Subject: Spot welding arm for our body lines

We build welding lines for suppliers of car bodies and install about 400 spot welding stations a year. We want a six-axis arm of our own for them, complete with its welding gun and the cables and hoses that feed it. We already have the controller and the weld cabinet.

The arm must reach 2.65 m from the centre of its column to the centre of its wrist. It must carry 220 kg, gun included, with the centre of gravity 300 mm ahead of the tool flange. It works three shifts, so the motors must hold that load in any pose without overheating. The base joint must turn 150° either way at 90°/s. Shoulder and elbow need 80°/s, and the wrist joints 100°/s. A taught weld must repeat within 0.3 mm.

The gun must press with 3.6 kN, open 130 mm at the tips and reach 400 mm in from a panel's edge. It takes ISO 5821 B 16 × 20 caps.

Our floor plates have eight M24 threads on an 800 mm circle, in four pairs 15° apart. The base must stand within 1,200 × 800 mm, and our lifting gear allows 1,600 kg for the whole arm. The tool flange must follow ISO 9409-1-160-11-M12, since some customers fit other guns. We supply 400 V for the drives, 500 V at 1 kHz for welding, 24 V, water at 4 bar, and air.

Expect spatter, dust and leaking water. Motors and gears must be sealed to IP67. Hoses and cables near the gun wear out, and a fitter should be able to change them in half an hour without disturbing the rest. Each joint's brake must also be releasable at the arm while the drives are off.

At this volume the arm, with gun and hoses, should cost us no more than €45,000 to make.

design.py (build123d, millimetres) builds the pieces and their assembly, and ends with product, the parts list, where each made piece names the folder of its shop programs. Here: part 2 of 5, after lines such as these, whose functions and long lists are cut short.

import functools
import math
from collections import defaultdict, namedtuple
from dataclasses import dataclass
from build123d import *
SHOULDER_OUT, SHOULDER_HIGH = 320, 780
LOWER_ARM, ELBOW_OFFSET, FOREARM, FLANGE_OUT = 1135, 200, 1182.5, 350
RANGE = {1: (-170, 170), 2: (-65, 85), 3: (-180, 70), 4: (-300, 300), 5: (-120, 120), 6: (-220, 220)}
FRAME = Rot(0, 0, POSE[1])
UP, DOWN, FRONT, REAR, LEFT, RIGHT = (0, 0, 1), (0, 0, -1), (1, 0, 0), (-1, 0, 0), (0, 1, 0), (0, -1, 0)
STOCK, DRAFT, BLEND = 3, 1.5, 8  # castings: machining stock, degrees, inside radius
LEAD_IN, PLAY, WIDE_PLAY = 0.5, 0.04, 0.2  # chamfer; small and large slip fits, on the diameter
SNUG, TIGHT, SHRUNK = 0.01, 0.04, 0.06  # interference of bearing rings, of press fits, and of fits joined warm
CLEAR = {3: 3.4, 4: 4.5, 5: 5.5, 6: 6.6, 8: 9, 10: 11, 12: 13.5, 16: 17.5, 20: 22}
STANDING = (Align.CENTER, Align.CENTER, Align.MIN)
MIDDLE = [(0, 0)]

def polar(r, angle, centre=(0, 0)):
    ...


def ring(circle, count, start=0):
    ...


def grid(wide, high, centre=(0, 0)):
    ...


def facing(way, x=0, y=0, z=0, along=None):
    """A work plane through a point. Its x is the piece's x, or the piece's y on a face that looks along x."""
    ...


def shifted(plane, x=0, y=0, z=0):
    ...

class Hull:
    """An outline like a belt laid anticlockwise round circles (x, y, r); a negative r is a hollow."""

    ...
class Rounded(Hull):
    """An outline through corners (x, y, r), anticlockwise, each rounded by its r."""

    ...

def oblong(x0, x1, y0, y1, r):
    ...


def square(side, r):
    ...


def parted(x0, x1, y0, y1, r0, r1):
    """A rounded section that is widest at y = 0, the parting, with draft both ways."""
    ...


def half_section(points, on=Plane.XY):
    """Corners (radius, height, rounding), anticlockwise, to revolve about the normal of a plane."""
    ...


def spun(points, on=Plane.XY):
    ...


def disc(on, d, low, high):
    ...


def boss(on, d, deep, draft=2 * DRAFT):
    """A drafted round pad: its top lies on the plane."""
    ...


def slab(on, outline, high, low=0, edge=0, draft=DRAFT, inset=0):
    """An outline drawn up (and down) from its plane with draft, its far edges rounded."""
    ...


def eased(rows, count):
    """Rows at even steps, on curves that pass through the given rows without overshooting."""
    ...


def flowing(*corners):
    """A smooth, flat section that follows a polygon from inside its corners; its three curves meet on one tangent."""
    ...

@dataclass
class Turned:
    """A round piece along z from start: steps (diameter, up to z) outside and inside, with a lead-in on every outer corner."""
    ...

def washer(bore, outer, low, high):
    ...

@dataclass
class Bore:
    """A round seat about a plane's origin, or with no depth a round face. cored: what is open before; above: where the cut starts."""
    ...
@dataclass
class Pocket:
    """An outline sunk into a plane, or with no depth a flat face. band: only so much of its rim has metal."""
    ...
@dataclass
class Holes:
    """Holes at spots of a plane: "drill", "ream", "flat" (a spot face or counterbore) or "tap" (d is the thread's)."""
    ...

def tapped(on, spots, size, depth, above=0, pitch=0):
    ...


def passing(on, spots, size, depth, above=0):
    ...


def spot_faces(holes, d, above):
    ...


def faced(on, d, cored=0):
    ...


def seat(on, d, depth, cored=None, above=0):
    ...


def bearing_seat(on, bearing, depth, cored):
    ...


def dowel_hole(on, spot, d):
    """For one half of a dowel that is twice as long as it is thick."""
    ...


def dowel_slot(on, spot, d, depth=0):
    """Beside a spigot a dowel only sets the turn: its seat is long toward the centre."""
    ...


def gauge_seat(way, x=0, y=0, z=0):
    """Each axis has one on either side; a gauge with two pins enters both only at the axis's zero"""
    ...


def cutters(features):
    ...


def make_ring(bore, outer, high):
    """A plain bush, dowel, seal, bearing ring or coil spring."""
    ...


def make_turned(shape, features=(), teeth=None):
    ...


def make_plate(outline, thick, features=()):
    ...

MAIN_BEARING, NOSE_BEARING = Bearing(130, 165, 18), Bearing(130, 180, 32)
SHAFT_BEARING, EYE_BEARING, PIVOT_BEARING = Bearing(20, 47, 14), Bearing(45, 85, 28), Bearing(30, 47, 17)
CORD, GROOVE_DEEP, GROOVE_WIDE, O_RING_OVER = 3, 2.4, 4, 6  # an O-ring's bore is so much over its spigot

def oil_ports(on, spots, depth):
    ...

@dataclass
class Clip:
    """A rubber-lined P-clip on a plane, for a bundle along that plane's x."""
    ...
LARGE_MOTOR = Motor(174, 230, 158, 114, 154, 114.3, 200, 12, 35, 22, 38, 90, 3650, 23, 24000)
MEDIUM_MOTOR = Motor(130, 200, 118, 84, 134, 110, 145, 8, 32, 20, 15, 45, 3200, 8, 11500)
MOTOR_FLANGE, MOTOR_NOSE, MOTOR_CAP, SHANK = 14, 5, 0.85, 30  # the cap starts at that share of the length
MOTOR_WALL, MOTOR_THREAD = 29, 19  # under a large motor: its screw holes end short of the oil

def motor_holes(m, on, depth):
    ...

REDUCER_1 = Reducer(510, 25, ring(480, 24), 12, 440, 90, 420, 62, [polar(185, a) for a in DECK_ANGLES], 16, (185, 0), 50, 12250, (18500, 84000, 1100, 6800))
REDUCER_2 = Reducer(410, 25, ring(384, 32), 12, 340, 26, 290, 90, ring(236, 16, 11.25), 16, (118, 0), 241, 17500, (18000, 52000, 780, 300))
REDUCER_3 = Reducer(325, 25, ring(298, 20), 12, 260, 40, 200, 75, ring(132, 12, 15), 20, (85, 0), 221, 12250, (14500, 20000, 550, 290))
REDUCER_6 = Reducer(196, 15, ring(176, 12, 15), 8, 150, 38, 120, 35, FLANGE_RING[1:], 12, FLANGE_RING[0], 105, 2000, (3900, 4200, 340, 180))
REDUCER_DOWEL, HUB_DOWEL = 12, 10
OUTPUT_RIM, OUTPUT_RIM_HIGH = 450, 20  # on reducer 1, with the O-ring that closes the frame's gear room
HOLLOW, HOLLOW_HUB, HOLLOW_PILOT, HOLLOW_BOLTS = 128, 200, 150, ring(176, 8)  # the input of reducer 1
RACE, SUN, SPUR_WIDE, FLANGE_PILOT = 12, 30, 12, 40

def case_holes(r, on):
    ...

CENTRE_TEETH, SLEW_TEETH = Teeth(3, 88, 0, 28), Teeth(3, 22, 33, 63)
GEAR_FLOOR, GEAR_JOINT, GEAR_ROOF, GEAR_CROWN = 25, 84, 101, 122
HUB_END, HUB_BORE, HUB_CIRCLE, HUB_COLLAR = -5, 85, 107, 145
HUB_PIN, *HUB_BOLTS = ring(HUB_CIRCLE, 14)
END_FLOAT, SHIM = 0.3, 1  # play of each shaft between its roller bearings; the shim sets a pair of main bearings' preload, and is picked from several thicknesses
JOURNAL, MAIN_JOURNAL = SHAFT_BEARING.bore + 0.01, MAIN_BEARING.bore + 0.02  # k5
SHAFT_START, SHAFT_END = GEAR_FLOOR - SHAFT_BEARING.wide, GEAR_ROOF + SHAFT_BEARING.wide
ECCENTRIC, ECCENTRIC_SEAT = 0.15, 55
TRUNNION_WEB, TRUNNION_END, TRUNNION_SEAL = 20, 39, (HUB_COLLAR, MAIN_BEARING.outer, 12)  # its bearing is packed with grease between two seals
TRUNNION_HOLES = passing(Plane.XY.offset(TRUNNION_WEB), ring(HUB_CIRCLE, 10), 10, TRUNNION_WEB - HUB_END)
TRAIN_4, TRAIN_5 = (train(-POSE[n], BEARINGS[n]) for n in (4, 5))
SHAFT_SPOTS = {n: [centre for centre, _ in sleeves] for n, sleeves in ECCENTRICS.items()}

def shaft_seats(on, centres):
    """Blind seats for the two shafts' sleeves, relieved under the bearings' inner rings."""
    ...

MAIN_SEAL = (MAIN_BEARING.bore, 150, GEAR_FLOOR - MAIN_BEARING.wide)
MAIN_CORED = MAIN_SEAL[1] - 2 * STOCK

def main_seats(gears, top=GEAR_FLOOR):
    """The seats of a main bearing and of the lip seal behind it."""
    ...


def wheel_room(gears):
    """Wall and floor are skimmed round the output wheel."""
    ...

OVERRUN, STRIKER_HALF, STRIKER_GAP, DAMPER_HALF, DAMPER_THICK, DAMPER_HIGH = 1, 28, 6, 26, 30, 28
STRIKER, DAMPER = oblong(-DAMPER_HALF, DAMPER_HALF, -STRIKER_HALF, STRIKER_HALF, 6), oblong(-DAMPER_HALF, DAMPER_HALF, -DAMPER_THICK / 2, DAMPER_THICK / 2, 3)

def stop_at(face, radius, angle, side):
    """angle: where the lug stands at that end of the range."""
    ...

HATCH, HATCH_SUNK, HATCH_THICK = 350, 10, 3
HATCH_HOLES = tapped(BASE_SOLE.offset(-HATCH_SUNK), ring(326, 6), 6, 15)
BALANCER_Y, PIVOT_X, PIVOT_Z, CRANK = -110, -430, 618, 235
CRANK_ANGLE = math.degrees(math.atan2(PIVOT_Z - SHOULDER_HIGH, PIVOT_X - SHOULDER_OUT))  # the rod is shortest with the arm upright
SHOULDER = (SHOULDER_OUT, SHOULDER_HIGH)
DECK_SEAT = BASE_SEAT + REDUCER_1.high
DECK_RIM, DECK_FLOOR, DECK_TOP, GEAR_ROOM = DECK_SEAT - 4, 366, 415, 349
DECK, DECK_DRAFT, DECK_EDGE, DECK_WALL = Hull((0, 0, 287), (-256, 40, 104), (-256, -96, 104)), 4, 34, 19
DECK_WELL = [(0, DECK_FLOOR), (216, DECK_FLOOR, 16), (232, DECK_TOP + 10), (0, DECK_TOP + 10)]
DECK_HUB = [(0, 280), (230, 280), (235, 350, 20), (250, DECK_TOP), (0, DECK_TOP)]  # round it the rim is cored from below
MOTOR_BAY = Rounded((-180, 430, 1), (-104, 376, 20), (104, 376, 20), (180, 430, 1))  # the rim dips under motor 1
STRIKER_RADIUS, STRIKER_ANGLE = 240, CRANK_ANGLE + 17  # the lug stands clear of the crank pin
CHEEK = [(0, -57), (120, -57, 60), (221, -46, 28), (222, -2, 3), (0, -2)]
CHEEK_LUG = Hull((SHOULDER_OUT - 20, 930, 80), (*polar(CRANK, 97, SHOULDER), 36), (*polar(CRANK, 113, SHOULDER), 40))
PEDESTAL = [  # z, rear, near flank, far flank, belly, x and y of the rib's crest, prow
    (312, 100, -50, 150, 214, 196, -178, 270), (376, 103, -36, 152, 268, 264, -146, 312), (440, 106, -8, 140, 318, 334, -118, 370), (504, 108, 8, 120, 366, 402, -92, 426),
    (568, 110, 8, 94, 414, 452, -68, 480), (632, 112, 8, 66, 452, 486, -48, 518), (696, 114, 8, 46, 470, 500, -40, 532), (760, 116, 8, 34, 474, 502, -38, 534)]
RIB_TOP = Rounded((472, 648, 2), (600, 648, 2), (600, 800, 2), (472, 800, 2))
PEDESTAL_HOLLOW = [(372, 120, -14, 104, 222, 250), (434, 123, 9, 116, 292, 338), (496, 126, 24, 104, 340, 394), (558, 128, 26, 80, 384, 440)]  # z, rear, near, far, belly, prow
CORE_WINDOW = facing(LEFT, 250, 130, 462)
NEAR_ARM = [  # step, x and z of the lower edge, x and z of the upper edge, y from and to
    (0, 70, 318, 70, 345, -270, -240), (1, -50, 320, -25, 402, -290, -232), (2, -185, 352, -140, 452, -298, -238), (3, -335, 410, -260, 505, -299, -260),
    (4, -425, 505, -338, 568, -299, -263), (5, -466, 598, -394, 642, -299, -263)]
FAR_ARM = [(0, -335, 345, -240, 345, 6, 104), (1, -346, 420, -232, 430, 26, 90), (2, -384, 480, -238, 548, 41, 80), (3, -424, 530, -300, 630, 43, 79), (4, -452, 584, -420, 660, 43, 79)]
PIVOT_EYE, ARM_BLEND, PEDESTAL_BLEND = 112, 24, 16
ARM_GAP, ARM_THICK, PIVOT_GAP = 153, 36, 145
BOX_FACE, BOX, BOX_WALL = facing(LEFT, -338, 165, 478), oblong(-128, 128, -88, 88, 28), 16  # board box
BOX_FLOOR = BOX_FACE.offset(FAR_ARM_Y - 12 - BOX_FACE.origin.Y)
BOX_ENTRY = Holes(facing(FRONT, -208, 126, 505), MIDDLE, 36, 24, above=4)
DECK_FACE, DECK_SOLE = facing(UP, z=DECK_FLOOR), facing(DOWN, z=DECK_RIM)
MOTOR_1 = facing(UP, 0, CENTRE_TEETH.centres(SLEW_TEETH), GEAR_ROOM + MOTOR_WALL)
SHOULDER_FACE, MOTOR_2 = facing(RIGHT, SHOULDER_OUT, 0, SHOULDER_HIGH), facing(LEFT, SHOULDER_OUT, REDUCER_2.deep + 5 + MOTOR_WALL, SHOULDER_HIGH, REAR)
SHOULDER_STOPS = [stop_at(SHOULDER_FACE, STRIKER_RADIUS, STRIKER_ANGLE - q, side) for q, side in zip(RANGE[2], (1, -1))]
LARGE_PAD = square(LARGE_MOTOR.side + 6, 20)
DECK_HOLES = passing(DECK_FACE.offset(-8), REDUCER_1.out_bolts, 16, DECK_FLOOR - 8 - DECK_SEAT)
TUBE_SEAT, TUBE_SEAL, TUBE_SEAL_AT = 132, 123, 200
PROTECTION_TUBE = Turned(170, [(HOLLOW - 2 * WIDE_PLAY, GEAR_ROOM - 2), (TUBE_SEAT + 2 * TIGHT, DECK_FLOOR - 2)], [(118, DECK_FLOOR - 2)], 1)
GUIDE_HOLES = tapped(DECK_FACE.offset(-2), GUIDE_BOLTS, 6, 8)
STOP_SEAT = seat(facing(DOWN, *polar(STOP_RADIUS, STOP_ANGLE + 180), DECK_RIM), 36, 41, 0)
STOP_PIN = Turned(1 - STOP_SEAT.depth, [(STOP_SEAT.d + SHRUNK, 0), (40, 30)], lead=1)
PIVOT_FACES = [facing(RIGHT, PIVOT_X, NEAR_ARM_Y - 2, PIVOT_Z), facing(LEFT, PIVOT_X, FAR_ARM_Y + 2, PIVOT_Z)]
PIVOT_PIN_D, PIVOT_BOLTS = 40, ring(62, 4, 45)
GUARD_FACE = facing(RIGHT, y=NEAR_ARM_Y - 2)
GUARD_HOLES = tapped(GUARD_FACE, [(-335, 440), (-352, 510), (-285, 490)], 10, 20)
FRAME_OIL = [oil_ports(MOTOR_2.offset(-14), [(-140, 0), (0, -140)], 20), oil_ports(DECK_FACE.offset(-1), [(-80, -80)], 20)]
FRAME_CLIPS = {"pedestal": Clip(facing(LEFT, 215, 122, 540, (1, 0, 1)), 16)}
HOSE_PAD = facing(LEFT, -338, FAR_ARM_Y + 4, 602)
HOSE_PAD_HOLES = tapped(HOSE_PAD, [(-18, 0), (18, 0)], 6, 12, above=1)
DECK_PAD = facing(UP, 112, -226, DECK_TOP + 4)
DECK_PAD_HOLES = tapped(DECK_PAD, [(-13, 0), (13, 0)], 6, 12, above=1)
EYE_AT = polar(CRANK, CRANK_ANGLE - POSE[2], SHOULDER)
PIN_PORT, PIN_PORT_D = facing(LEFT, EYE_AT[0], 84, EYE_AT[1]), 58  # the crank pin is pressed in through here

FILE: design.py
FRAME_CUTS = [
    faced(DECK_SOLE, 580, 270), seat(DECK_SOLE, OUTPUT_RIM, DECK_SEAT - DECK_RIM, 270), dowel_slot(facing(DOWN, z=DECK_SEAT), REDUCER_1.dowel, REDUCER_DOWEL), faced(STOP_SEAT.on, 76), STOP_SEAT,
    Pocket(DECK_FACE, oblong(-78, 78, -74, 74, 38), 2, 10), seat(GUIDE_HOLES.on, TUBE_SEAT, 17, 120), GUIDE_HOLES, spot_faces(DECK_HOLES, 27, 125), DECK_HOLES,
    Pocket(MOTOR_1, LARGE_PAD.grown(3), above=STOCK + 1), seat(MOTOR_1, LARGE_MOTOR.spigot, MOTOR_NOSE + 2, 80), motor_holes(LARGE_MOTOR, MOTOR_1, MOTOR_THREAD),
    faced(SHOULDER_FACE, REDUCER_2.flange + 12, 330), seat(SHOULDER_FACE, REDUCER_2.spigot, REDUCER_2.deep + 2), case_holes(REDUCER_2, SHOULDER_FACE),
    *(cut for stop in SHOULDER_STOPS for cut in stop.cuts()),
    Pocket(MOTOR_2, LARGE_PAD.grown(3), above=STOCK + 1), seat(MOTOR_2, LARGE_MOTOR.spigot, MOTOR_WALL + 2), motor_holes(LARGE_MOTOR, MOTOR_2, MOTOR_THREAD),
    *(cut for on in PIVOT_FACES for cut in (faced(on, 94), seat(on, PIVOT_PIN_D, ARM_THICK + 11, 0), tapped(on, PIVOT_BOLTS, 8, 18))),
    spot_faces(GUARD_HOLES, 34, STOCK + 1), GUARD_HOLES, *(cut for ports in FRAME_OIL for cut in (spot_faces(ports, 26, 24), ports)),
    *(clip.hole for clip in FRAME_CLIPS.values()), DECK_PAD_HOLES, HOSE_PAD_HOLES, seat(PIN_PORT, PIN_PORT_D + 4, 10, PIN_PORT_D, 16),
]
FRAME_JIG = [BOX_ENTRY, gauge_seat(LEFT, 0, 283.5, 352), gauge_seat(FRONT, SHOULDER_OUT + 222, 16, SHOULDER_HIGH)]


def pedestal_section(z, rear, near, far, belly, x, y, prow):
    """A box whose front wall runs out to the near side as a rib."""
    return Pos(0, 0, z) * flowing((rear, near), (rear + 30, near), (0.3 * rear + 0.7 * x - 20, near), (x - 8, near), (x - 20, y), (x + 14, y), (x + 26, y + 20), (prow, y / 4),
                                  (prow - 2, 44), (belly, far / 2 + 22), (belly - 24, far), (rear + 70, far), (rear + 6, far - 8))


def bow_section(_, x0, z0, x1, z1, y0, y1):
    """Across a balancer arm: flat flanks between two round edges."""
    lower, upper = Vector(x0, 0, z0), Vector(x1, 0, z1)
    flank = [lower + (upper - lower) * share for share in (0, 0.25, 0.75, 1)]
    return flowing(*(p + (0, y0, 0) for p in flank), *(p + (0, y1, 0) for p in flank[::-1]))


@functools.cache
def frame_skin():
    with BuildPart() as pedestal:
        loft([pedestal_section(*row) for row in PEDESTAL])
        add([slab(Plane.XZ, RIB_TOP, 100, -100, draft=-DRAFT), disc(SHOULDER_FACE, REDUCER_2.flange + 14, -4, 90)], mode=Mode.SUBTRACT)
    with BuildPart() as skin:
        add(slab(Plane.XY.offset(DECK_RIM - STOCK), DECK, DECK_TOP - DECK_RIM + STOCK, edge=DECK_EDGE, draft=DECK_DRAFT))
        fillet(skin.edges().group_by(Axis.Z)[0], 12)
        revolve(half_section(DECK_WELL), Axis.Z, mode=Mode.SUBTRACT)
        fillet(skin.edges(Select.NEW), 14)
        extrude(Plane.XZ * MOTOR_BAY.face(), -300, mode=Mode.SUBTRACT)
        fillet(skin.edges(Select.NEW), 6)
        add(pedestal.part)
        fillet(skin.edges(Select.NEW), PEDESTAL_BLEND)
        for rows, on in zip((NEAR_ARM, FAR_ARM), PIVOT_FACES):
            loft([bow_section(*row) for row in eased(rows, 11)])
            fillet(skin.edges(Select.NEW), ARM_BLEND)
            add(spun([(0, -ARM_THICK - 5), (PIVOT_EYE / 2 + 1, -ARM_THICK - 5, 12), (PIVOT_EYE / 2, STOCK, 12), (0, STOCK)], on))
        add(spun(CHEEK, SHOULDER_FACE))
        add(slab(Plane.XZ.offset(-3), CHEEK_LUG, 0, -34, edge=14))
        add([boss(SHOULDER_FACE.offset(STOCK), REDUCER_2.flange + 6, 10), *(solid for stop in SHOULDER_STOPS for solid in stop.cast())])
        add([slab(MOTOR_2.offset(-18), LARGE_PAD, 18 + STOCK), slab(MOTOR_1.offset(STOCK), LARGE_PAD, 0, -46)])
        add([slab(DECK_PAD, oblong(-26, 26, -12, 12, 8), 0, -50, draft=-4), slab(FRAME_CLIPS["pedestal"].on, oblong(-14, 14, -12, 32, 8), 0, -30, draft=-8), boss(PIN_PORT, 78, 60)])
        add([disc(on, 66, PIVOT_GAP - ARM_GAP - ARM_THICK - 2, -10) for on in PIVOT_FACES])
        add([slab(HOSE_PAD, oblong(-30, 30, -12, 12, 8), 0, -16, draft=-12), *(boss(shifted(GUARD_FACE, *p, STOCK), 28, 20) for p in GUARD_HOLES.spots)])
        add(slab(BOX_FLOOR.offset(8), BOX, BOX_FACE.origin.Y - BOX_FLOOR.origin.Y - 8 + STOCK, inset=-3))
        add(slab(BOX_FLOOR.offset(8), BOX, 0, -24, edge=18, inset=-3))
        add(slab(MOTOR_1.offset(STOCK), LARGE_PAD.grown(5), 240, draft=-DRAFT), mode=Mode.SUBTRACT)
        add(slab(BOX_FACE.offset(STOCK + 1), BOX, 0, BOX_FLOOR.origin.Y - BOX_FACE.origin.Y - STOCK - 1, edge=4, inset=BOX_WALL), mode=Mode.SUBTRACT)
    return skin.part


@functools.cache
def frame_room():
    with BuildPart() as room:
        add(slab(Plane.XY.offset(290), DECK, DECK_TOP - DECK_WALL - 290, edge=DECK_EDGE - DECK_WALL, draft=DECK_DRAFT, inset=DECK_WALL))
        add([spun(DECK_HUB), boss(STOP_SEAT.on.offset(20), 66, 120), Solid.make_box(330, 200, 200, Plane((-165, 170, 280)))], mode=Mode.SUBTRACT)
        loft([Pos(0, 0, z) * flowing((rear, near), (rear + 40, near), (belly - 30, near), (prow, near), (belly, 0.5 * far + 14), (belly - 30, far), (rear + 70, far), (rear + 8, far - 12))
              for z, rear, near, far, belly, prow in PEDESTAL_HOLLOW])
        add([disc(CORE_WINDOW, 64, -80, 30), disc(PIN_PORT, PIN_PORT_D, -100, 20)])
        add([disc(Plane.XY, CENTRE_TEETH.tip + 12, 290, GEAR_ROOM), disc(Plane.XY, 120, 300, 390), disc(MOTOR_1, 80, -80, 20)])
        add([disc(SHOULDER_FACE, REDUCER_2.spigot - 2 * STOCK, -REDUCER_2.deep - 5, 20), disc(MOTOR_2, 108, -38, 20)])
    return room.part


def make_frame():
    with BuildPart() as frame:
        add(frame_skin())
        add(frame_room(), mode=Mode.SUBTRACT)
        add(cutters([*FRAME_CUTS, *BOX_CUTS, *FRAME_JIG]), mode=Mode.SUBTRACT)
    return frame.part


def make_protection_tube():
    with BuildPart() as tube:
        add(make_turned(PROTECTION_TUBE))
        revolve(washer(HOLLOW - 2 * GROOVE_DEEP, HOLLOW, TUBE_SEAL_AT - GROOVE_WIDE / 2, TUBE_SEAL_AT + GROOVE_WIDE / 2), Axis.Z, mode=Mode.SUBTRACT)
    return tube.part


def make_stop_pin():
    return make_turned(STOP_PIN)


# ---------------------------------------------------------------- lower arm: axis 2 at the origin, z along it
ARM_ROWS = [  # z, rear, front, crease of the outer face, outer side, inner side
    (0, -164, 166, 120, -202, -48), (150, -156, 178, 122, -216, -44), (300, -136, 178, 104, -232, -47), (470, -116, 166, 90, -252, -76),
    (620, -106, 156, 76, -272, -116), (740, -102, 150, 60, -288, -141), (960, -102, 130, 42, -308, -176), (1135, -112, 113, 60, -302, -179)]
ARM_WALL, ARM_HOLLOW = 14, (100, 1090)
LOWER_HUB, UPPER_HUB = facing(LEFT, y=-40), facing(LEFT, y=-174, z=LOWER_ARM)
ELBOW_Y = -135  # the face that carries reducer 3
LOWER_SEAT, UPPER_SEAT = -REDUCER_2.high, ELBOW_Y - REDUCER_3.high
HUB_FLOOR, LOWER_CUP, UPPER_CUP = 26, 280, 166
LOWER_FLOOR, UPPER_FLOOR = facing(RIGHT, y=LOWER_SEAT - HUB_FLOOR), facing(RIGHT, y=UPPER_SEAT - HUB_FLOOR, z=LOWER_ARM)
LOWER_BARREL = [(0, -172), (158, -172, 12), (174, -105, 120), (174, STOCK), (0, STOCK)]
UPPER_BARREL = [(0, -134), (102, -134, 14), (122, -75, 80), (122, STOCK), (0, STOCK)]
LOWER_HOLES, UPPER_HOLES = (passing(floor, r.out_bolts, r.out_screw, HUB_FLOOR) for floor, r in ((LOWER_FLOOR, REDUCER_2), (UPPER_FLOOR, REDUCER_3)))
CRANK_AT = polar(CRANK, CRANK_ANGLE)
EAR, EAR_THICK = Hull((*CRANK_AT, 44), (*polar(STRIKER_RADIUS - 4, STRIKER_ANGLE + 2), 44), (-95, -40, 95)), 40
EAR_BACK = facing(LEFT, CRANK_AT[0], -46, CRANK_AT[1])
EAR_FACE = facing(RIGHT, CRANK_AT[0], EAR_BACK.origin.Y - EAR_THICK, CRANK_AT[1])
CLAMP_BOLTS, CLAMP_PAD = [(-16, 0), (16, 0)], oblong(-34, 34, -24, 24, 12)
ARM_CLAMPS = [facing(RIGHT, 0, -264, 470), facing(RIGHT, 15, -318, 950)]
ELBOW_STOP_RADIUS, ELBOW_STOP_ANGLE = 196, -64
STRIKERS = [Plane(facing(LEFT, y=y - STRIKER_GAP, z=z).location * Rot(0, 0, -angle) * Pos(radius, 0))
            for y, z, radius, angle in ((0, 0, STRIKER_RADIUS, STRIKER_ANGLE), (ELBOW_Y, LOWER_ARM, ELBOW_STOP_RADIUS, ELBOW_STOP_ANGLE))]
ARM_CLIPS = {"lower cup": Clip(facing(RIGHT, 0, -160, 56, UP), 25), "upper cup": Clip(facing(RIGHT, 0, UPPER_FLOOR.origin.Y - 22, LOWER_ARM - 22, UP), 25)}
ARM_PAD = tapped(facing(RIGHT, 26, -236, 285), [(0, -13), (0, 13)], 8, 12, above=1)  # for the user's equipment
ARM_SPARE = tapped(facing(RIGHT, -56, -224, 296), [(0, -24), (0, 24)], 6, 14, above=10)
ARM_TOOLING = [Holes(facing(LEFT, y=LOWER_SEAT - 19), grid(120, 40), 9, 31), Holes(facing(LEFT, y=UPPER_SEAT - 19, z=LOWER_ARM), [(0, -12)], 9, 31)]
ARM_CUTS = [
    faced(LOWER_HUB, 356, 280), seat(LOWER_HUB, REDUCER_2.output, LOWER_HUB.origin.Y - LOWER_SEAT), faced(facing(LEFT, y=LOWER_SEAT), REDUCER_2.output - 8, 170),
    faced(UPPER_HUB, 252, 190), seat(UPPER_HUB, REDUCER_3.output, UPPER_HUB.origin.Y - UPPER_SEAT), faced(facing(LEFT, y=UPPER_SEAT, z=LOWER_ARM), REDUCER_3.output - 8, 70),
    faced(EAR_BACK, 76), seat(EAR_BACK, EYE_BEARING.bore + 1, EAR_THICK + STOCK + 1, 0),
    dowel_slot(facing(LEFT, y=LOWER_SEAT), REDUCER_2.dowel, REDUCER_DOWEL), dowel_slot(facing(LEFT, y=UPPER_SEAT, z=LOWER_ARM), REDUCER_3.dowel, REDUCER_DOWEL),
    faced(EAR_FACE, 76), spot_faces(LOWER_HOLES, 28, STOCK + 1), LOWER_HOLES, spot_faces(UPPER_HOLES, 32, STOCK + 4), UPPER_HOLES,
    *(cut for on in ARM_CLAMPS for cut in (Pocket(on, CLAMP_PAD.grown(3), above=STOCK + 1), tapped(on, CLAMP_BOLTS, 8, 16))),
    *(clip.hole for clip in ARM_CLIPS.values()), ARM_PAD, ARM_SPARE, *ARM_TOOLING,
]
ARM_JIG = [gauge_seat(FRONT, 174, -64), gauge_seat(REAR, -122, -194, LOWER_ARM)]


def arm_section(z, rear, front, crease, outer, inner, wall=0):
    """Flat outside, a broad bevel to the front, and draft both ways from x = 0."""
    lean, deep = math.tan(math.radians(DRAFT)), inner - outer
    corners = Rounded((0, outer, 0), (crease, outer + crease * lean, 22), (front, outer + 0.5 * deep, 60), (front - 4, inner - front * lean, 26),
                      (0, inner, 0), (rear + 4, inner + rear * lean, 26), (rear, outer + 0.4 * deep, 50), (rear + 40, outer - (rear + 40) * lean, 22))
    return Pos(0, 0, z) * corners.face(wall)


@functools.cache
def lower_arm_skin():
    with BuildPart() as skin:
        loft([arm_section(*row) for row in eased(ARM_ROWS, 13)])
        add([spun(LOWER_BARREL, LOWER_HUB), spun(UPPER_BARREL, UPPER_HUB)])
        add(slab(Plane.XZ.offset(EAR_THICK / 2 - EAR_BACK.origin.Y), EAR, EAR_THICK / 2 - 2, 2 - EAR_THICK / 2, edge=6))
        add([boss(on.offset(STOCK), 68, 8) for on in (EAR_BACK, EAR_FACE)])
        add([slab(on, STRIKER, 0, -56, draft=-DRAFT) for on in STRIKERS])
        add([slab(ARM_PAD.on, oblong(-16, 16, -29, 29, 12), 0, -16, draft=-12), *(slab(on.offset(STOCK), CLAMP_PAD, 0, -22, draft=-8) for on in ARM_CLAMPS)])
    return skin.part


@functools.cache
def lower_arm_room():
    with BuildPart() as room:
        loft([arm_section(*row, ARM_WALL) for row in eased(ARM_ROWS, 13)])
        split(bisect_by=Plane.XY.offset(ARM_HOLLOW[0]))
        split(bisect_by=Plane.XY.offset(ARM_HOLLOW[1]), keep=Keep.BOTTOM)
        add([disc(LOWER_FLOOR, 336, -100, 2), disc(UPPER_FLOOR, 236, -100, 2), disc(STRIKERS[1], 84, -60, 0)], mode=Mode.SUBTRACT)
        for floor, cup, island in ((LOWER_FLOOR, LOWER_CUP, 84), (UPPER_FLOOR, UPPER_CUP, 42)):
            add(spun([(0, 22), (island, 22, 3), (island + 4, STOCK, 3), (cup / 2, STOCK, 4), (cup / 2 + 3, 130), (0, 130)], floor))
        add(slab(ARM_CLIPS["lower cup"].on, oblong(-12, 12, -14, 36, 8), 0, -30, draft=-5), mode=Mode.SUBTRACT)
        for hub, reducer, sunk, relief in ((LOWER_HUB, REDUCER_2, LOWER_SEAT, 88), (UPPER_HUB, REDUCER_3, UPPER_SEAT, 38)):
            low, r = sunk - hub.origin.Y + STOCK, reducer.output / 2 - STOCK
            add(spun([(0, low - 22), (relief - 14, low - 22, 6), (relief, low), (r, low), (r, 20), (0, 20)], hub))
    return room.part


def make_lower_arm():
    with BuildPart() as arm:
        add(lower_arm_skin())
        add(lower_arm_room(), mode=Mode.SUBTRACT)
        add(cutters([*ARM_CUTS, *ARM_JIG]), mode=Mode.SUBTRACT)
    return arm.part


# ---------------------------------------------------------------- balancer: trunnions at the origin, z toward the eye
EYE_OUT, EYE_HOME = math.dist(EYE_AT, (PIVOT_X, PIVOT_Z)), math.dist(SHOULDER, (PIVOT_X, PIVOT_Z)) - CRANK
BALANCER = FRAME * Pos(PIVOT_X, BALANCER_Y, PIVOT_Z) * Rot(0, 90 - math.degrees(math.atan2(EYE_AT[1] - PIVOT_Z, EYE_AT[0] - PIVOT_X)), 0)
CAN_REAR, CAN_SEAT, CAN_NOSE, ROD, ROD_BUSH = -150, 380, 424, 50, (50.1, 55, 80)
ROD_SEAL = (ROD, 62, 7)
CAN = [(0, CAN_REAR - STOCK), (146, CAN_REAR - STOCK), (146, -120, 6), (136, -108, 10), (136, 345, 4), (139, 350, 4), (139, 398, 16), (62, 408, 12), (52, CAN_NOSE + STOCK), (0, CAN_NOSE + STOCK)]
CAN_HOLLOW = [(0, -180), (123, -180), (123, CAN_SEAT, 2), (48, CAN_SEAT, 3), (42, CAN_NOSE - 90, 4), (24, CAN_NOSE - 90), (24, 450), (0, 450)]
CAN_BACK, CAN_FRONT = facing(DOWN, z=CAN_REAR), facing(UP, z=CAN_NOSE)
CAN_SIDES = [facing(RIGHT, y=3 - PIVOT_GAP), facing(LEFT, y=PIVOT_GAP - 3)]
PIVOT_BUSH = Turned(-18, [(44, 0), (60, 2.5)], [(PIVOT_PIN_D + 0.05, 2.5)], 0.3)
LID, LID_THICK = 290, 8
CAN_PAD, CAN_PLUG = facing(RIGHT, 0, -140, 290), oil_ports(facing(RIGHT, 0, -140, 170), MIDDLE, 20)  # for the rating plate; for grease
LID_HOLES = tapped(CAN_BACK, ring(269, 8, 22.5), 8, 16)
CAN_EYE = tapped(facing(REAR, -148, 0, 100), MIDDLE, 12, 16, above=1)  # for a lifting eye
CAN_CUTS = [
    faced(CAN_BACK, 300, 240), LID_HOLES, faced(CAN_FRONT, 114, 40), seat(CAN_FRONT, *ROD_SEAL[1:], 48),
    seat(CAN_FRONT.offset(-ROD_SEAL[2]), *ROD_BUSH[1:], 48), Bore(CAN_FRONT, ROD + 2, 91, 48),
    *(cut for on in CAN_SIDES for cut in (faced(on, 80), seat(on, 44, 23, 0))), CAN_PLUG,
]
PIVOT_PIN = Turned(-ARM_THICK - 31, [(PIVOT_PIN_D - PLAY, 0), (80, 10)], lead=1)
PIVOT_PIN_HOLES = passing(Plane.XY.offset(10), PIVOT_BOLTS, 8, 10)
EYE_NECK, EYE_WIDE, ROD_LONG, ROD_STUD, PISTON_THICK = 96, 38, 560, 32, 22
ROD_START = EYE_OUT - EYE_NECK - ROD_LONG
PULL_ROD = Turned(14, [(ROD, ROD_LONG), (24, ROD_LONG + ROD_STUD)], lead=2)
ROD_RELIEF = (20, 6)
ROD_HOLE = tapped(facing(DOWN, z=PULL_ROD.start), MIDDLE, 20, 40)
PISTON = Turned(-PISTON_THICK, [(236, 0), (100, 30)], [(34, -1), (CLEAR[20], PULL_ROD.start), (ROD + PLAY, 30)], 1)
EYE = Hull((0, 0, 56), (-88, 58, -30), (-EYE_NECK + 3, 25, 3), (-EYE_NECK + 3, -25, 3), (-88, -58, -30))
EYE_TOP, EYE_RING_THICK = Plane.XY.offset(EYE_WIDE), 6
EYE_HOLES = tapped(EYE_TOP, ring(98, 4, 45), 5, 10)
EYE_CUTS = [Bore(EYE_TOP, 76, EYE_WIDE + 0.5), bearing_seat(EYE_TOP, EYE_BEARING, (EYE_WIDE + EYE_BEARING.wide) / 2, 76), EYE_HOLES]
EYE_RING = Turned((EYE_BEARING.wide - EYE_WIDE) / 2, [(EYE_BEARING.outer - WIDE_PLAY, 0), (110, EYE_RING_THICK)], [(76, EYE_RING_THICK)])
EYE_RING_HOLES = passing(Plane.XY.offset(EYE_RING_THICK), EYE_HOLES.spots, 5, EYE_RING_THICK)
EYE_THREAD = tapped(facing(REAR, -EYE_NECK, 0, EYE_WIDE / 2), MIDDLE, 24, ROD_STUD + 4, pitch=2)
CRANK_END = EAR_BACK.origin.Y - BALANCER_Y + EYE_BEARING.wide / 2
CRANK_PIN = Turned(0.5 - CRANK_END, [(EYE_BEARING.bore + 0.01, -EAR_THICK + 1), (EYE_BEARING.bore + 1 + TIGHT, 0), (54, 8)])
CRANK_HOLE = tapped(facing(DOWN, z=CRANK_PIN.start), MIDDLE, 16, 30)
CRANK_SPACER = Turned(EYE_BEARING.wide - CRANK_END, [(58, -EAR_THICK)], [(EYE_BEARING.bore + 0.2, -EAR_THICK)])
CRANK_WASHER = Turned(-CRANK_END - 6, [(58, -CRANK_END)], [(CLEAR[16], -CRANK_END)])
Spring = namedtuple("Spring", "wire outer coils")
OUTER_SPRING, MIDDLE_SPRING, INNER_SPRING = Spring(22, 236, 7), Spring(18, 183, 9), Spring(14, 139, 12)  # together 78 N/mm: 12 kN upright, 32 kN at full reach
SPRING_FITTED, SPRING_FREE = CAN_SEAT - ROD_START, 660


@functools.cache
def balancer_skin():
    with BuildPart() as skin:
        revolve(half_section(CAN), Axis.Z)
        add([boss(on.offset(STOCK), 64, 30, 12) for on in CAN_SIDES])
        fillet(skin.edges(Select.NEW), 4)
        add([slab(CAN_PAD, oblong(-22, 22, -34, 34, 5), 0, -10, draft=-10), boss(CAN_PLUG.on, 32, 10, 10), boss(CAN_EYE.on, 26, 18, 10)])
    return skin.part


def make_balancer_housing():
    with BuildPart() as can:
        add(balancer_skin())
        revolve(half_section(CAN_HOLLOW), Axis.Z, mode=Mode.SUBTRACT)
        add(cutters([*CAN_CUTS, CAN_EYE]), mode=Mode.SUBTRACT)
    return can.part


def make_round_lid(d, thick, holes):
    with BuildPart() as lid:
        Cylinder(d / 2, thick, align=STANDING)
        with Locations(*holes.spots):
            Hole(CLEAR[holes.d] / 2)
    return lid.part


def make_balancer_lid():
    return make_round_lid(LID, LID_THICK, LID_HOLES)


def make_hatch():
    return make_round_lid(HATCH, HATCH_THICK, HATCH_HOLES)


def make_pull_rod():
    with BuildPart() as rod:
        add(make_turned(PULL_ROD, [ROD_HOLE]))
        revolve(washer(ROD_RELIEF[0], 30, ROD_LONG, ROD_LONG + ROD_RELIEF[1]), Axis.Z, mode=Mode.SUBTRACT)
    return rod.part


def make_piston():
    return make_turned(PISTON)


def make_rod_eye():
    return make_plate(EYE, EYE_WIDE, [*EYE_CUTS, EYE_THREAD])


def make_eye_ring():
    return make_turned(EYE_RING, [EYE_RING_HOLES])


def make_pivot_pin():
    return make_turned(PIVOT_PIN, [PIVOT_PIN_HOLES])


def make_crank_pin():
    return make_turned(CRANK_PIN, [CRANK_HOLE])


def make_crank_spacer():
    return make_turned(CRANK_SPACER)


def make_crank_washer():
    return make_turned(CRANK_WASHER)


def make_spring(s):
    return make_ring(s.outer - 2 * s.wire, s.outer, SPRING_FITTED)


def make_outer_spring():
    return make_spring(OUTER_SPRING)


def make_middle_spring():
    return make_spring(MIDDLE_SPRING)


def make_inner_spring():
    return make_spring(INNER_SPRING)


# ---------------------------------------------------------------- arm housing: axis 3 at the origin, x along the upper arm
ROLL_AXIS = facing(FRONT, z=ELBOW_OFFSET)
GEARS_4, HOUSING_NOSE = facing(REAR, -240, 0, ELBOW_OFFSET), ROLL_AXIS.offset(260)
ELBOW_FACE, MOTOR_3 = facing(RIGHT, y=ELBOW_Y), facing(LEFT, y=ELBOW_Y + REDUCER_3.deep + 3 + MOTOR_WALL)
MOTOR_4 = facing(FRONT, *GEARS_4.from_local_coords(TRAIN_4[2][0]), LEFT)
HOUSING_ROWS = [  # step, x, top, keel, and how far the round barrel has grown into the drop that carries reducer 3
    (0, -262, 326, 60, 0), (1, -226, 326, 44, 0.4), (2, -192, 325, -26, 0.9), (3, -160, 324, -102, 1), (4, -92, 321, -166, 1), (5, 0, 317, -190, 1), (6, 92, 313, -166, 1),
    (7, 162, 310, -108, 1), (8, 210, 308, -34, 1), (9, 235, 307, 28, 0.9), (10, 246, 307, 66, 0.45), (11, 254, 307, 80, 0)]
BARREL, FLANK, FLANK_TOP, KEEL_BACK = 107, ELBOW_Y + STOCK, 224, -66
NOSE = [(0, 240), (100, 240), (100, 263, 2), (0, 263)]
BARREL_HOLLOW = [(0, -280), (72, -280), (72, -240), (94, -236, 8), (93, 172, 14), (72, 188), (72, 203), (87, 203), (87, 290), (0, 290)]
KEEL_POCKETS = [((-100, Hull((x + 20, low, 18), (x + 36, 108, 24), (x, 112, 20))), (-40, Hull((x + 20, low - 10, 21), (x + 36, 54, 27), (x + 10, 56, 23))))
                for x, low in ((152, 0), (-196, 42))]  # y and outline of floor and mouth, on the far side
ELBOW_STOPS = [stop_at(ELBOW_FACE, ELBOW_STOP_RADIUS, q + ELBOW_STOP_ANGLE, side) for q, side in zip(RANGE[3], (-1, 1))]
GEAR_CASE = Hull((0, 0, 136), (*TRAIN_4[2][0], 92), (*TRAIN_4[1][0], 104), (*TRAIN_4[0][0], 118))
RIM, RIM_SCREW, DOWEL, DOWEL_SUNK = 22, 10, 6, 8
MEDIUM_PAD = square(MEDIUM_MOTOR.side + 2, 24)
GEAR_COVER_HOLES = tapped(GEARS_4.offset(GEAR_JOINT), GEAR_CASE.spots(RIM_SCREW, 14), 6, 14)
GEAR_DOWELS = Holes(GEAR_COVER_HOLES.on, GEAR_CASE.spots(RIM_SCREW, 28)[1::14], DOWEL, DOWEL_SUNK, "ream")
NOSE_DEEP, NOSE_SEAL = 60, (145, NOSE_BEARING.outer, 12)
NOSE_GREASE = tapped(facing(LEFT, 239, 100, ELBOW_OFFSET), MIDDLE, 6, 12)  # the nose bearing runs in grease between two seals
LEDGE = facing(UP, 178, -122, 253)  # for the bracket of the last conduit clamp
LEDGE_HOLES = tapped(LEDGE, CLAMP_BOLTS, 8, 16)
LOOP_FACE = facing(FRONT, GEARS_4.origin.X - 1, 130, 40)
LOOP_HOLES = tapped(LOOP_FACE, [(-22, 0), (0, 0), (22, 0)], 8, 13)
HOUSING_CLIPS = {"elbow": Clip(facing(FRONT, 248, -94, 100, RIGHT), 25), "nose": Clip(facing(DOWN, 230, 14, 84, RIGHT), 25),
                 "nose process": Clip(facing(LEFT, 205, 110, ELBOW_OFFSET, DOWN), 40)}
HOUSING_CUTS = [
    faced(ELBOW_FACE, REDUCER_3.flange + 10, 250), seat(ELBOW_FACE, REDUCER_3.spigot, REDUCER_3.deep + 1), case_holes(REDUCER_3, ELBOW_FACE),
    *(cut for stop in ELBOW_STOPS for cut in stop.cuts()),
    Pocket(MOTOR_3, LARGE_PAD, above=70), seat(MOTOR_3, LARGE_MOTOR.spigot, MOTOR_WALL + 1), motor_holes(LARGE_MOTOR, MOTOR_3, MOTOR_THREAD),
    spot_faces(HOUSING_OIL := oil_ports(MOTOR_3.offset(-10), [(-52, 104), (52, 104)], 24), 26, 3), HOUSING_OIL,
    Pocket(GEARS_4.offset(GEAR_JOINT), GEAR_CASE.grown(4), above=STOCK + 1, band=32), wheel_room(GEARS_4), *main_seats(GEARS_4),
    *shaft_seats(GEARS_4.offset(GEAR_FLOOR), SHAFT_SPOTS[4]), GEAR_COVER_HOLES, GEAR_DOWELS,
    seat(shifted(GEARS_4, *TRAIN_4[2][0], GEAR_FLOOR), MEDIUM_MOTOR.spigot, GEAR_FLOOR + STOCK + 1),
    faced(HOUSING_NOSE, 208, 170), bearing_seat(HOUSING_NOSE, NOSE_BEARING, NOSE_DEEP, MAIN_CORED), seat(HOUSING_NOSE.offset(-NOSE_DEEP), *MAIN_SEAL[1:]), spot_faces(NOSE_GREASE, 14, 9), NOSE_GREASE,
    Pocket(MOTOR_4, square(MEDIUM_MOTOR.side + 10, 32), above=STOCK + 1, band=40), motor_holes(MEDIUM_MOTOR, MOTOR_4, 14), LOOP_HOLES,
    Pocket(LEDGE, oblong(-42, 70, -28, 19, 11), above=20), LEDGE_HOLES, *(clip.hole for clip in HOUSING_CLIPS.values()),
]
HOUSING_JIG = [gauge_seat(REAR, -192, -102), gauge_seat(UP, 210, 0, ELBOW_OFFSET + 110)]


def housing_section(_, x, top, keel, grown):
    """Round above and on the far side; on the near side it hangs down as a drop."""
    belly = ELBOW_OFFSET - BARREL
    r = (top - belly) / 2
    circle = [Vector(polar(1.026 * r, 135 + 22.5 * k, (BARREL - r, belly + r))) for k in range(16)]
    drop = [(FLANK + 40, top - 32), (FLANK, FLANK_TOP), (FLANK, keel + 70), (FLANK, keel), (KEEL_BACK, keel), (KEEL_BACK - 6, belly), (-14, belly - 4)]
    corners = [p + (Vector(q) - p) * grown for p, q in zip(circle, drop)] + circle[len(drop):]
    return Plane.YZ.offset(x) * flowing(*corners[-1:], *corners[:-1])

@functools.cache
def housing_skin():
    with BuildPart() as skin:
        loft([housing_section(*row) for row in eased(HOUSING_ROWS, 23)])
        add(slab(GEARS_4.offset(GEAR_JOINT + STOCK), GEAR_CASE, 0, 1 - GEAR_JOINT - STOCK, edge=26))
        fillet(skin.edges(Select.NEW), 16)
        add(boss(ELBOW_FACE.offset(STOCK), REDUCER_3.flange + 4, 34))
        add([spun(NOSE, ROLL_AXIS), *(solid for stop in ELBOW_STOPS for solid in stop.cast())])
        add(slab(MOTOR_3.offset(STOCK - 1), LARGE_PAD, 130, draft=-1, inset=1), mode=Mode.SUBTRACT)
        add([slab(MOTOR_3.offset(-20), LARGE_PAD, 20 + STOCK, inset=2), slab(MOTOR_4.offset(-20), MEDIUM_PAD, 20 + STOCK)])
        add([*(boss(shifted(HOUSING_OIL.on, *p, 2), 24, 14) for p in HOUSING_OIL.spots), *(boss(gauge.on, 18, 16, 12) for gauge in HOUSING_JIG)])
        add(slab(LEDGE.offset(STOCK), oblong(-32, 32, -15, 40, 13), 0, -44, edge=11))
        add([slab(HOUSING_CLIPS[name].on, oblong(-12, 12, -14, reach, 8), 0, -20, draft=-10) for name, reach in (("elbow", 36), ("nose", 36), ("nose process", 44))])
    return skin.part


def gear_room(gears, outline, joint=GEAR_JOINT):
    return slab(gears.offset(joint + 10), outline, 0, GEAR_FLOOR - joint - 10, edge=2, draft=1, inset=RIM - 1)


@functools.cache
def housing_room():
    with BuildPart() as room:
        add([spun(BARREL_HOLLOW, ROLL_AXIS), gear_room(GEARS_4, GEAR_CASE), disc(MOTOR_4, MEDIUM_MOTOR.spigot - 2 * STOCK, -30, 20)])
        add([disc(ELBOW_FACE, REDUCER_3.spigot - 2 * STOCK, -REDUCER_3.deep - 3, 20), disc(MOTOR_3, 108, -38, 20)])
        for ends in KEEL_POCKETS:
            pocket = Solid.make_loft([(Plane.XZ.offset(-y) * outline.face()).outer_wire() for y, outline in ends], ruled=True)
            add(pocket.fillet(8, pocket.edges().group_by(Axis.Y)[0]))
    return room.part


def make_arm_housing():
    with BuildPart() as housing:
        add(housing_skin())
        add(housing_room(), mode=Mode.SUBTRACT)
        add(cutters([*HOUSING_CUTS, *HOUSING_JIG]), mode=Mode.SUBTRACT)
    return housing.part


# ---------------------------------------------------------------- arm tube: z along axis 4, from axis 3
TUBE_START, TUBE_END, TUBE_FLANGE, TUBE_PILOT = GEARS_4.origin.X - HUB_END, 580, 18, 150
TUBE_SHOULDER = HOUSING_NOSE.origin.X - NOSE_DEEP + NOSE_BEARING.wide
TUBE_STEP, TUBE_WAIST, NECK = HOUSING_NOSE.origin.X + 3, 472, 208
TUBE_SHANK = Turned(TUBE_START, [(128, TUBE_SHOULDER - NOSE_BEARING.wide - 10), (MAIN_JOURNAL, TUBE_SHOULDER), (NOSE_SEAL[0], TUBE_STEP), (168, TUBE_WAIST)], lead=1)
TUBE_HEAD = Turned(TUBE_WAIST + 6, [(160, TUBE_END - TUBE_FLANGE), (NECK, TUBE_END), (TUBE_PILOT - PLAY, TUBE_END + 6)], lead=1)
TUBE_OUTSIDE = [*TUBE_SHANK.line(TUBE_SHANK.outside, 1)[:-1], *TUBE_HEAD.line(TUBE_HEAD.outside, 1)[1:]]
TUBE_HOLLOW = [(0, -270), (39, -270), (39, -200, 8), (52, -180, 8), (52, 260, 30), (70, 310, 30), (68, 550, 10), (60, 570, 10), (60, 620), (0, 620)]
TUBE_BACK = facing(DOWN, z=TUBE_START)
WRIST_BOLTS, WRIST_PIN = ring(182, 12, 15), (91, 0)
TUBE_HOLES = passing(facing(DOWN, z=TUBE_END - TUBE_FLANGE), WRIST_BOLTS, 12, TUBE_FLANGE)
TUBE_THREADS, TUBE_BORE = tapped(TUBE_BACK, HUB_BOLTS, 10, 20), seat(TUBE_BACK, HUB_BORE, 20)
TUBE_PINS = [dowel_hole(TUBE_BACK, HUB_PIN, HUB_DOWEL), dowel_hole(facing(UP, z=TUBE_END), WRIST_PIN, HUB_DOWEL), gauge_seat(LEFT, 0, 84, TUBE_STEP + 15)]


def make_arm_tube():
    with BuildPart() as tube:
        revolve(half_section([(0, TUBE_START), *TUBE_OUTSIDE, (0, TUBE_OUTSIDE[-1][1])]), Axis.Z)
        revolve(half_section(TUBE_HOLLOW), Axis.Z, mode=Mode.SUBTRACT)
        add(cutters([TUBE_BORE, TUBE_THREADS, TUBE_HOLES, *TUBE_PINS]), mode=Mode.SUBTRACT)
    return tube.part


# ---------------------------------------------------------------- wrist: its centre at the origin
FORK_HALF, CROTCH, CABLE_JOINT = 74, -205, 62
GEARS_5, CABLE_SIDE = facing(RIGHT, y=-FORK_HALF), facing(LEFT, y=FORK_HALF)
DROP, CABLE_DROP = (Hull((0, 0, head), (-170, 0, waist), (-330, 0, 108), (-435, 0, 64), (-330, 0, 108), (-170, 0, waist)) for head, waist in ((137, 130), (110, 113)))
NECK_FACE = facing(REAR, TUBE_END - FOREARM)
NECK_ROWS = [(-585, 100, 98, 88), (-520, 108, 96, 72), (-440, 118, 98, 54), (-330, 122, 103, 32), (-260, 122, 106, 24)]  # x, half width, half height, corner
MOTOR_5 = facing(LEFT, TRAIN_5[2][0][0], -FORK_HALF)
MOTOR_5_ROOM, CABLE_PORT = 172, facing(LEFT, -436)
DRESS_PORT, DRESS_PORT_D = Plane((-575, 0, 0), z_dir=(1, 0.62, 0.85)), 68  # the process bundle leaves here through a rubber liner
LINER_ENDS = [Plane(DRESS_PORT.offset(far).origin, z_dir=(lean, 0.62, 0.85)) for far, lean in ((90, -0.25), (168, -0.1))]
WRIST_COVER_SPOTS = DROP.spots(RIM_SCREW, 30)
WRIST_COVER_HOLES = tapped(GEARS_5.offset(GEAR_JOINT), WRIST_COVER_SPOTS, 6, 14)
WRIST_DOWELS = Holes(WRIST_COVER_HOLES.on, DROP.spots(RIM_SCREW, 60)[1::30], DOWEL, DOWEL_SUNK, "ream")
CABLE_COVER_HOLES = tapped(CABLE_SIDE.offset(CABLE_JOINT), CABLE_DROP.spots(RIM_SCREW, 10), 6, 14)
FORK = [(GEARS_5, DROP, GEAR_JOINT), (CABLE_SIDE, CABLE_DROP, CABLE_JOINT)]
SEAL_BOSS = 184
WRIST_CLIPS = {"wrist": Clip(facing(LEFT, -200, FORK_HALF + GEAR_FLOOR, 66), 16)}
WRIST_CUTS = [
    *(Pocket(on.offset(joint), outline.grown(4), above=STOCK + 1, band=32) for on, outline, joint in FORK), wheel_room(GEARS_5), *main_seats(GEARS_5),
    *main_seats(CABLE_SIDE, TRUNNION_END),
    *shaft_seats(GEARS_5.offset(GEAR_FLOOR), SHAFT_SPOTS[5]), WRIST_COVER_HOLES, WRIST_DOWELS, CABLE_COVER_HOLES,
    seat(shifted(GEARS_5, *TRAIN_5[2][0], GEAR_FLOOR), MEDIUM_MOTOR.spigot, GEAR_FLOOR + STOCK + 1),
    faced(MOTOR_5, MOTOR_5_ROOM - 4, 100), motor_holes(MEDIUM_MOTOR, MOTOR_5, 14), *(clip.hole for clip in WRIST_CLIPS.values()),
    faced(NECK_FACE, NECK + 8, 140), seat(NECK_FACE, TUBE_PILOT, 8), tapped(NECK_FACE, WRIST_BOLTS, 12, 21), dowel_slot(NECK_FACE, WRIST_PIN, HUB_DOWEL),
]
WRIST_JIG = [gauge_seat(UP, 0, FORK_HALF + 20, 111)]


@functools.cache
def wrist_skin():
    right, left = (FORK_HALF + joint + STOCK for _, _, joint in FORK)
    with BuildPart() as skin:
        loft([Plane.XZ.offset(-y) * outline.face(-swell) for y, outline, swell in ((-right, DROP, 0), (0, DROP, 2.9), (FORK_HALF + 6, CABLE_DROP, 1.1), (left, CABLE_DROP, 0))], ruled=True)
        loft([facing(FRONT, x, along=UP) * parted(-high, high, -half, half, r, r).face() for x, half, high, r in eased(NECK_ROWS, 7)])
        add(spun([(0, -48), (90, -48), (NECK / 2, -32, 12), (NECK / 2, STOCK), (0, STOCK)], NECK_FACE))
        add([gear_room(*side) for side in FORK], mode=Mode.SUBTRACT)
        add(boss(CABLE_SIDE.offset(TRUNNION_END), SEAL_BOSS, TRUNNION_END - GEAR_FLOOR + 1))
    return skin.part


@functools.cache
def wrist_room():
    with BuildPart() as room:
        add(slab(Plane.XZ, Rounded((-540, -72, 24), (-350, -90, 60), (CROTCH - 13, -98, 16), (CROTCH - 13, 98, 16), (-350, 90, 60), (-540, 72, 24)),
                 FORK_HALF - STOCK, -FORK_HALF - 10, edge=8))
        extrude(Pos(0, 0, -170) * oblong(CROTCH, 180, -FORK_HALF, FORK_HALF, 10).face(), 340)
        add([disc(NECK_FACE, TUBE_PILOT - 2 * STOCK - 4, -90, 30), disc(Plane.XZ, MAIN_CORED, -124, 110), disc(DRESS_PORT, DRESS_PORT_D, 40, 210)])
        add([disc(MOTOR_5, MEDIUM_MOTOR.spigot - 2 * STOCK, -36, 10), disc(MOTOR_5, MOTOR_5_ROOM, STOCK, 184), disc(CABLE_PORT, 70, 60, 110)])
    return room.part


def make_wrist_housing():
    with BuildPart() as wrist:
        add(wrist_skin())
        add(wrist_room(), mode=Mode.SUBTRACT)
        add(cutters([*WRIST_CUTS, *WRIST_JIG]), mode=Mode.SUBTRACT)
    return wrist.part


def make_port_liner():
    with BuildPart() as liner:
        add(DRESS_PORT.location * make_ring(DRESS_PORT_D - 10, DRESS_PORT_D + 0.5, 250))
        split(bisect_by=LINER_ENDS[0])
        split(bisect_by=LINER_ENDS[1], keep=Keep.BOTTOM)
    return liner.part


# Covers lie in their gear train's heights. Those that carry bearings sit on two dowels, metal to metal, with flange sealant against the oil.
COVER_FLANGE, COVER_WALL, COVER_INSET = 10, 6, 17
COVER_SOLE, COVER_SEATS = facing(DOWN, z=GEAR_JOINT), facing(DOWN, z=GEAR_ROOF + END_FLOAT)
COVER_BRIM, COVER_DOME = Plane.XY.offset(GEAR_JOINT + COVER_FLANGE), GEAR_CROWN - GEAR_JOINT - COVER_FLANGE
COVER_HEADS = COVER_BRIM.offset(-1)
SLEEVE_SEAL = (HUB_BORE, 100, 10)
Cover = namedtuple("Cover", "outline slope spots shafts oil dowels")
GEAR_COVER = Cover(GEAR_CASE, 10, GEAR_COVER_HOLES.spots, SHAFT_SPOTS[4], [(190, -20), (-20, -84)], GEAR_DOWELS.spots)
WRIST_COVER = Cover(DROP, 52, WRIST_COVER_SPOTS, SHAFT_SPOTS[5], [(-238, 48), (-32, -90)], WRIST_DOWELS.spots)
CABLE_COVER = Cover(CABLE_DROP, 15, CABLE_COVER_HOLES.spots, [], [], [])
COVER_DISH = 5
COVER_DISHES = [((0, 0), 118, COVER_DISH), ((-385, 0), 42, 1.5), (SHAFT_SPOTS[5][1], 18, 1.5)]  # in the wrist cover: place, diameter, depth
COVER_CLIP = Clip(facing(UP, -300, -30, GEAR_CROWN), 40)


def cover_oil(c):
    return oil_ports(Plane.XY.offset(GEAR_CROWN - 2), c.oil, 18)


def cover_cuts(c):
    under, screws = [(x, -y) for x, y in c.shafts], passing(COVER_SOLE, [(x, -y) for x, y in c.spots], 6, COVER_FLANGE)
    cuts = [Pocket(COVER_SOLE, c.outline.grown(4).flipped(), above=STOCK + 1, band=32), *(faced(shifted(COVER_SEATS, *p), ECCENTRIC_SEAT + 22) for p in under), *shaft_seats(COVER_SEATS, under)]
    if c.dowels:
        cuts.append(Holes(COVER_SOLE, [(x, -y) for x, y in c.dowels], DOWEL, DOWEL + 0.5, "ream"))
    if c is GEAR_COVER:
        cuts += [seat(Plane.XY.offset(GEAR_CROWN + 4), SLEEVE_SEAL[1], SLEEVE_SEAL[2], 0), Bore(Plane.XY.offset(GEAR_CROWN + 4 - SLEEVE_SEAL[2]), HUB_BORE + 4, 10)]
    return [*cuts, Holes(COVER_HEADS, c.spots, 13, 0, "flat", 6), screws, *([spot_faces(cover_oil(c), 24, 3), cover_oil(c)] if c.oil else [COVER_CLIP.hole])]


def cover_skin(c):
    with BuildPart() as skin:
        add(slab(Plane.XY.offset(GEAR_JOINT - STOCK), c.outline, COVER_FLANGE + STOCK, edge=2))
        add(slab(COVER_BRIM, c.outline, COVER_DOME, edge=12, draft=c.slope, inset=COVER_INSET))
        if c is WRIST_COVER:
            add(boss(facing(UP, *c.oil[1], GEAR_CROWN), 28, 24, 8))
            add([boss(facing(DOWN, *p, GEAR_CROWN - deep), d, deep + 1, 40) for p, d, deep in COVER_DISHES], mode=Mode.SUBTRACT)
        else:
            revolve(half_section([(0, GEAR_CROWN - 5), (67, GEAR_CROWN - 5), (61, GEAR_CROWN + 4, 3), (0, GEAR_CROWN + 4)]), Axis.Z)
    return skin.part


def cover_room(c):
    inside = COVER_INSET + COVER_WALL / math.cos(math.radians(c.slope))
    pads = [(p, ECCENTRIC_SEAT + 14, GEAR_ROOF - STOCK) for p in c.shafts] + [(p, 30, GEAR_CROWN - 16) for p in c.oil]
    pads.append(((0, 0), 116, GEAR_CROWN - 14) if c is GEAR_COVER else ((0, 0), 134, GEAR_CROWN - COVER_DISH - COVER_WALL) if c is WRIST_COVER
                else (tuple(COVER_CLIP.hole.places()[0].position)[:2], 18, GEAR_CROWN - 20))
    with BuildPart() as room:
        add(slab(COVER_BRIM, c.outline, COVER_DOME - COVER_WALL, edge=6, draft=c.slope, inset=inside))
        add(slab(COVER_BRIM, c.outline, 0, -30, draft=1, inset=inside))
        for (x, y), d, z in pads:
            add(boss(facing(DOWN, x, y, z), d, GEAR_CROWN - z, 5), mode=Mode.SUBTRACT)
        for p in c.shafts:
            add(disc(shifted(Plane.XY, *p), ECCENTRIC_SEAT - 2 * STOCK, GEAR_JOINT, SHAFT_END - 2))
        if c is not WRIST_COVER:
            add(boss(facing(UP, z=GEAR_CROWN + 4 - COVER_WALL), *((HUB_BORE - 2, 14, 1) if c is GEAR_COVER else (112, 5, 40))))
    return room.part


def make_cover(c):
    with BuildPart() as cover:
        add(cover_skin(c))
        add(cover_room(c), mode=Mode.SUBTRACT)
        add(cutters(cover_cuts(c)), mode=Mode.SUBTRACT)
    return cover.part


def make_gear_cover():
    return make_cover(GEAR_COVER)


def make_wrist_cover():
    return make_cover(WRIST_COVER)


def make_cable_cover():
    return make_cover(CABLE_COVER)


# ---------------------------------------------------------------- tilt housing and tool flange
TILT_FACE = facing(FRONT, 230)
MOTOR_6 = facing(REAR, TILT_FACE.origin.X - REDUCER_6.deep)
TILT_SIDES = [on.offset(-2) for on in (GEARS_5, CABLE_SIDE)]
TILT_NECK = Hull((0, 0, 80), (180, -56, 20), (180, 56, 20))
TILT_BELL = [(0, -65), (66, -65), (100, -22, 14), (100, STOCK), (0, STOCK)]
TILT_PORT = 72  # on the gear side: its rim backs the hub's cap
TILT_PAD = facing(LEFT, 216, 104)
TILT_PAD_HOLES = tapped(TILT_PAD, [(0, -9), (0, 9)], 6, 12)
TILT_CUTS = [
    faced(TILT_FACE, 226, 140), seat(TILT_FACE, REDUCER_6.spigot, REDUCER_6.deep + 1), case_holes(REDUCER_6, TILT_FACE),
    *(cut for on, bolts in zip(TILT_SIDES, (HUB_BOLTS, TRUNNION_HOLES.spots))
      for cut in (faced(on, 150, TILT_PORT), seat(on, MAIN_JOURNAL + PLAY, 3, TILT_PORT), tapped(on.offset(-3), bolts, 10, 20))),
    dowel_hole(TILT_SIDES[0].offset(-3), HUB_PIN, HUB_DOWEL),
    Pocket(TILT_PAD, oblong(-26, 24, -28, 28, 11), above=STOCK + 1), TILT_PAD_HOLES,
]
TILT_JIG = [gauge_seat(UP, TILT_FACE.origin.X - 10, 0, 100)]
FLANGE_LONG = FLANGE_OUT - TILT_FACE.origin.X - REDUCER_6.high
FLANGE_D, FLANGE_BORE, FLANGE_SPOTS = 200, 100, ring(160, 12, 90)  # ISO 9409-1-160-11-M12
TOOL_FLANGE = Turned(-FLANGE_LONG, [(124, -22), (FLANGE_D, 0)], [(FLANGE_PILOT, 15 - FLANGE_LONG), (FLANGE_BORE, 0)], 1)
FLANGE_HOLES = passing(Plane.XY.offset(15 - FLANGE_LONG), REDUCER_6.out_bolts, REDUCER_6.out_screw, 15)
DRUM_SCREWS, DRUM_SADDLES = (60, 180, 300), {0: -38, 120: 0}  # angles round axis 6, and each saddle's turn
NECK_HOLES = [tapped(facing((*polar(1, angle), 0), z=-42, along=UP).offset(TOOL_FLANGE.outside[0][0] / 2), MIDDLE, 6, 15) for angle in DRUM_SCREWS]
FLANGE_CUTS = [FLANGE_HOLES, *NECK_HOLES, tapped(Plane.XY, FLANGE_SPOTS[1:], 12, 26), dowel_hole(Plane.XY, FLANGE_SPOTS[0], 12), gauge_seat(LEFT, 0, FLANGE_D / 2, -11)]
FLANGE_SLOT = dowel_slot(FLANGE_HOLES.on, REDUCER_6.dowel, REDUCER_DOWEL, FLANGE_HOLES.depth)
# The process bundle winds on and off a drum as axis 6 turns. Two saddles hold it on the drum, a third on a post of the tilt housing
DRUM_D, DRUM_RIM = 188, 204
HOSE_DRUM = Turned(-94, [(DRUM_RIM, -89), (DRUM_D, -22)], [(TOOL_FLANGE.outside[0][0] + WIDE_PLAY, -22)], 1)  # the tool flange is its other rim
DRUM_HOLES = [passing(hole.on.offset(20), MIDDLE, 6, 20) for hole in NECK_HOLES]
BUNDLE, SADDLE_WIDE, SADDLE_SEAT, SADDLE_BOLTS = 40, 18, 47, [(-27, 0), (27, 0)]
SADDLE = Rounded((-35, 0, 1), (-BUNDLE / 2, 0, 1), (-BUNDLE / 2, BUNDLE, BUNDLE / 2 - 0.5), (BUNDLE / 2, BUNDLE, BUNDLE / 2 - 0.5), (BUNDLE / 2, 0, 1), (35, 0, 1), (35, SADDLE_SEAT, 3), (-35, SADDLE_SEAT, 3))
SADDLE_HOLES = passing(facing(LEFT, 0, SADDLE_SEAT, SADDLE_WIDE / 2), SADDLE_BOLTS, 6, SADDLE_SEAT)
DRUM_FLATS = [(facing((*polar(1, angle), 0), z=-58, along=UP).offset(88), turn) for angle, turn in DRUM_SADDLES.items()]
DRUM_SEATS = [tapped(Plane(on.location * Rot(0, 0, turn)), SADDLE_BOLTS, 6, 16) for on, turn in DRUM_FLATS]
DRUM_CUTS = [*(Pocket(on, oblong(-48, 48, -56, 56, 11), above=15) for on, _ in DRUM_FLATS), *DRUM_SEATS, *(spot_faces(hole, 11, 13) for hole in DRUM_HOLES), *DRUM_HOLES]
HOSE_POST, HOSE_POST_HIGH, HOSE_POST_TURN = Hull((*SADDLE_BOLTS[0], 10), (0, 0, 16), (*SADDLE_BOLTS[1], 10), (0, 0, 16)), 30, 50
HOSE_POST_ON, HOSE_POST_TOP = TILT_PAD.location * Rot(0, 0, HOSE_POST_TURN), Plane.XY.offset(HOSE_POST_HIGH)
HOSE_POST_HOLES = passing(Plane.XY.offset(20), [polar(v, 90 - HOSE_POST_TURN) for _, v in TILT_PAD_HOLES.spots], 6, 20)
HOSE_POST_CUTS = [spot_faces(HOSE_POST_HOLES, 11, HOSE_POST_HIGH - 20), tapped(HOSE_POST_TOP, SADDLE_BOLTS, 6, 16)]


@functools.cache
def tilt_skin():
    with BuildPart() as skin:
        add(slab(Plane.XZ, TILT_NECK, 67, -67, edge=8))
        add(spun(TILT_BELL, TILT_FACE))
        fillet(skin.edges(Select.NEW), BLEND)
        add([boss(on.offset(STOCK), 140, 14) for on in TILT_SIDES])
        add(slab(TILT_PAD.offset(-30), oblong(-13, 13, -21, 21, 5), 30 + STOCK))
    return skin.part
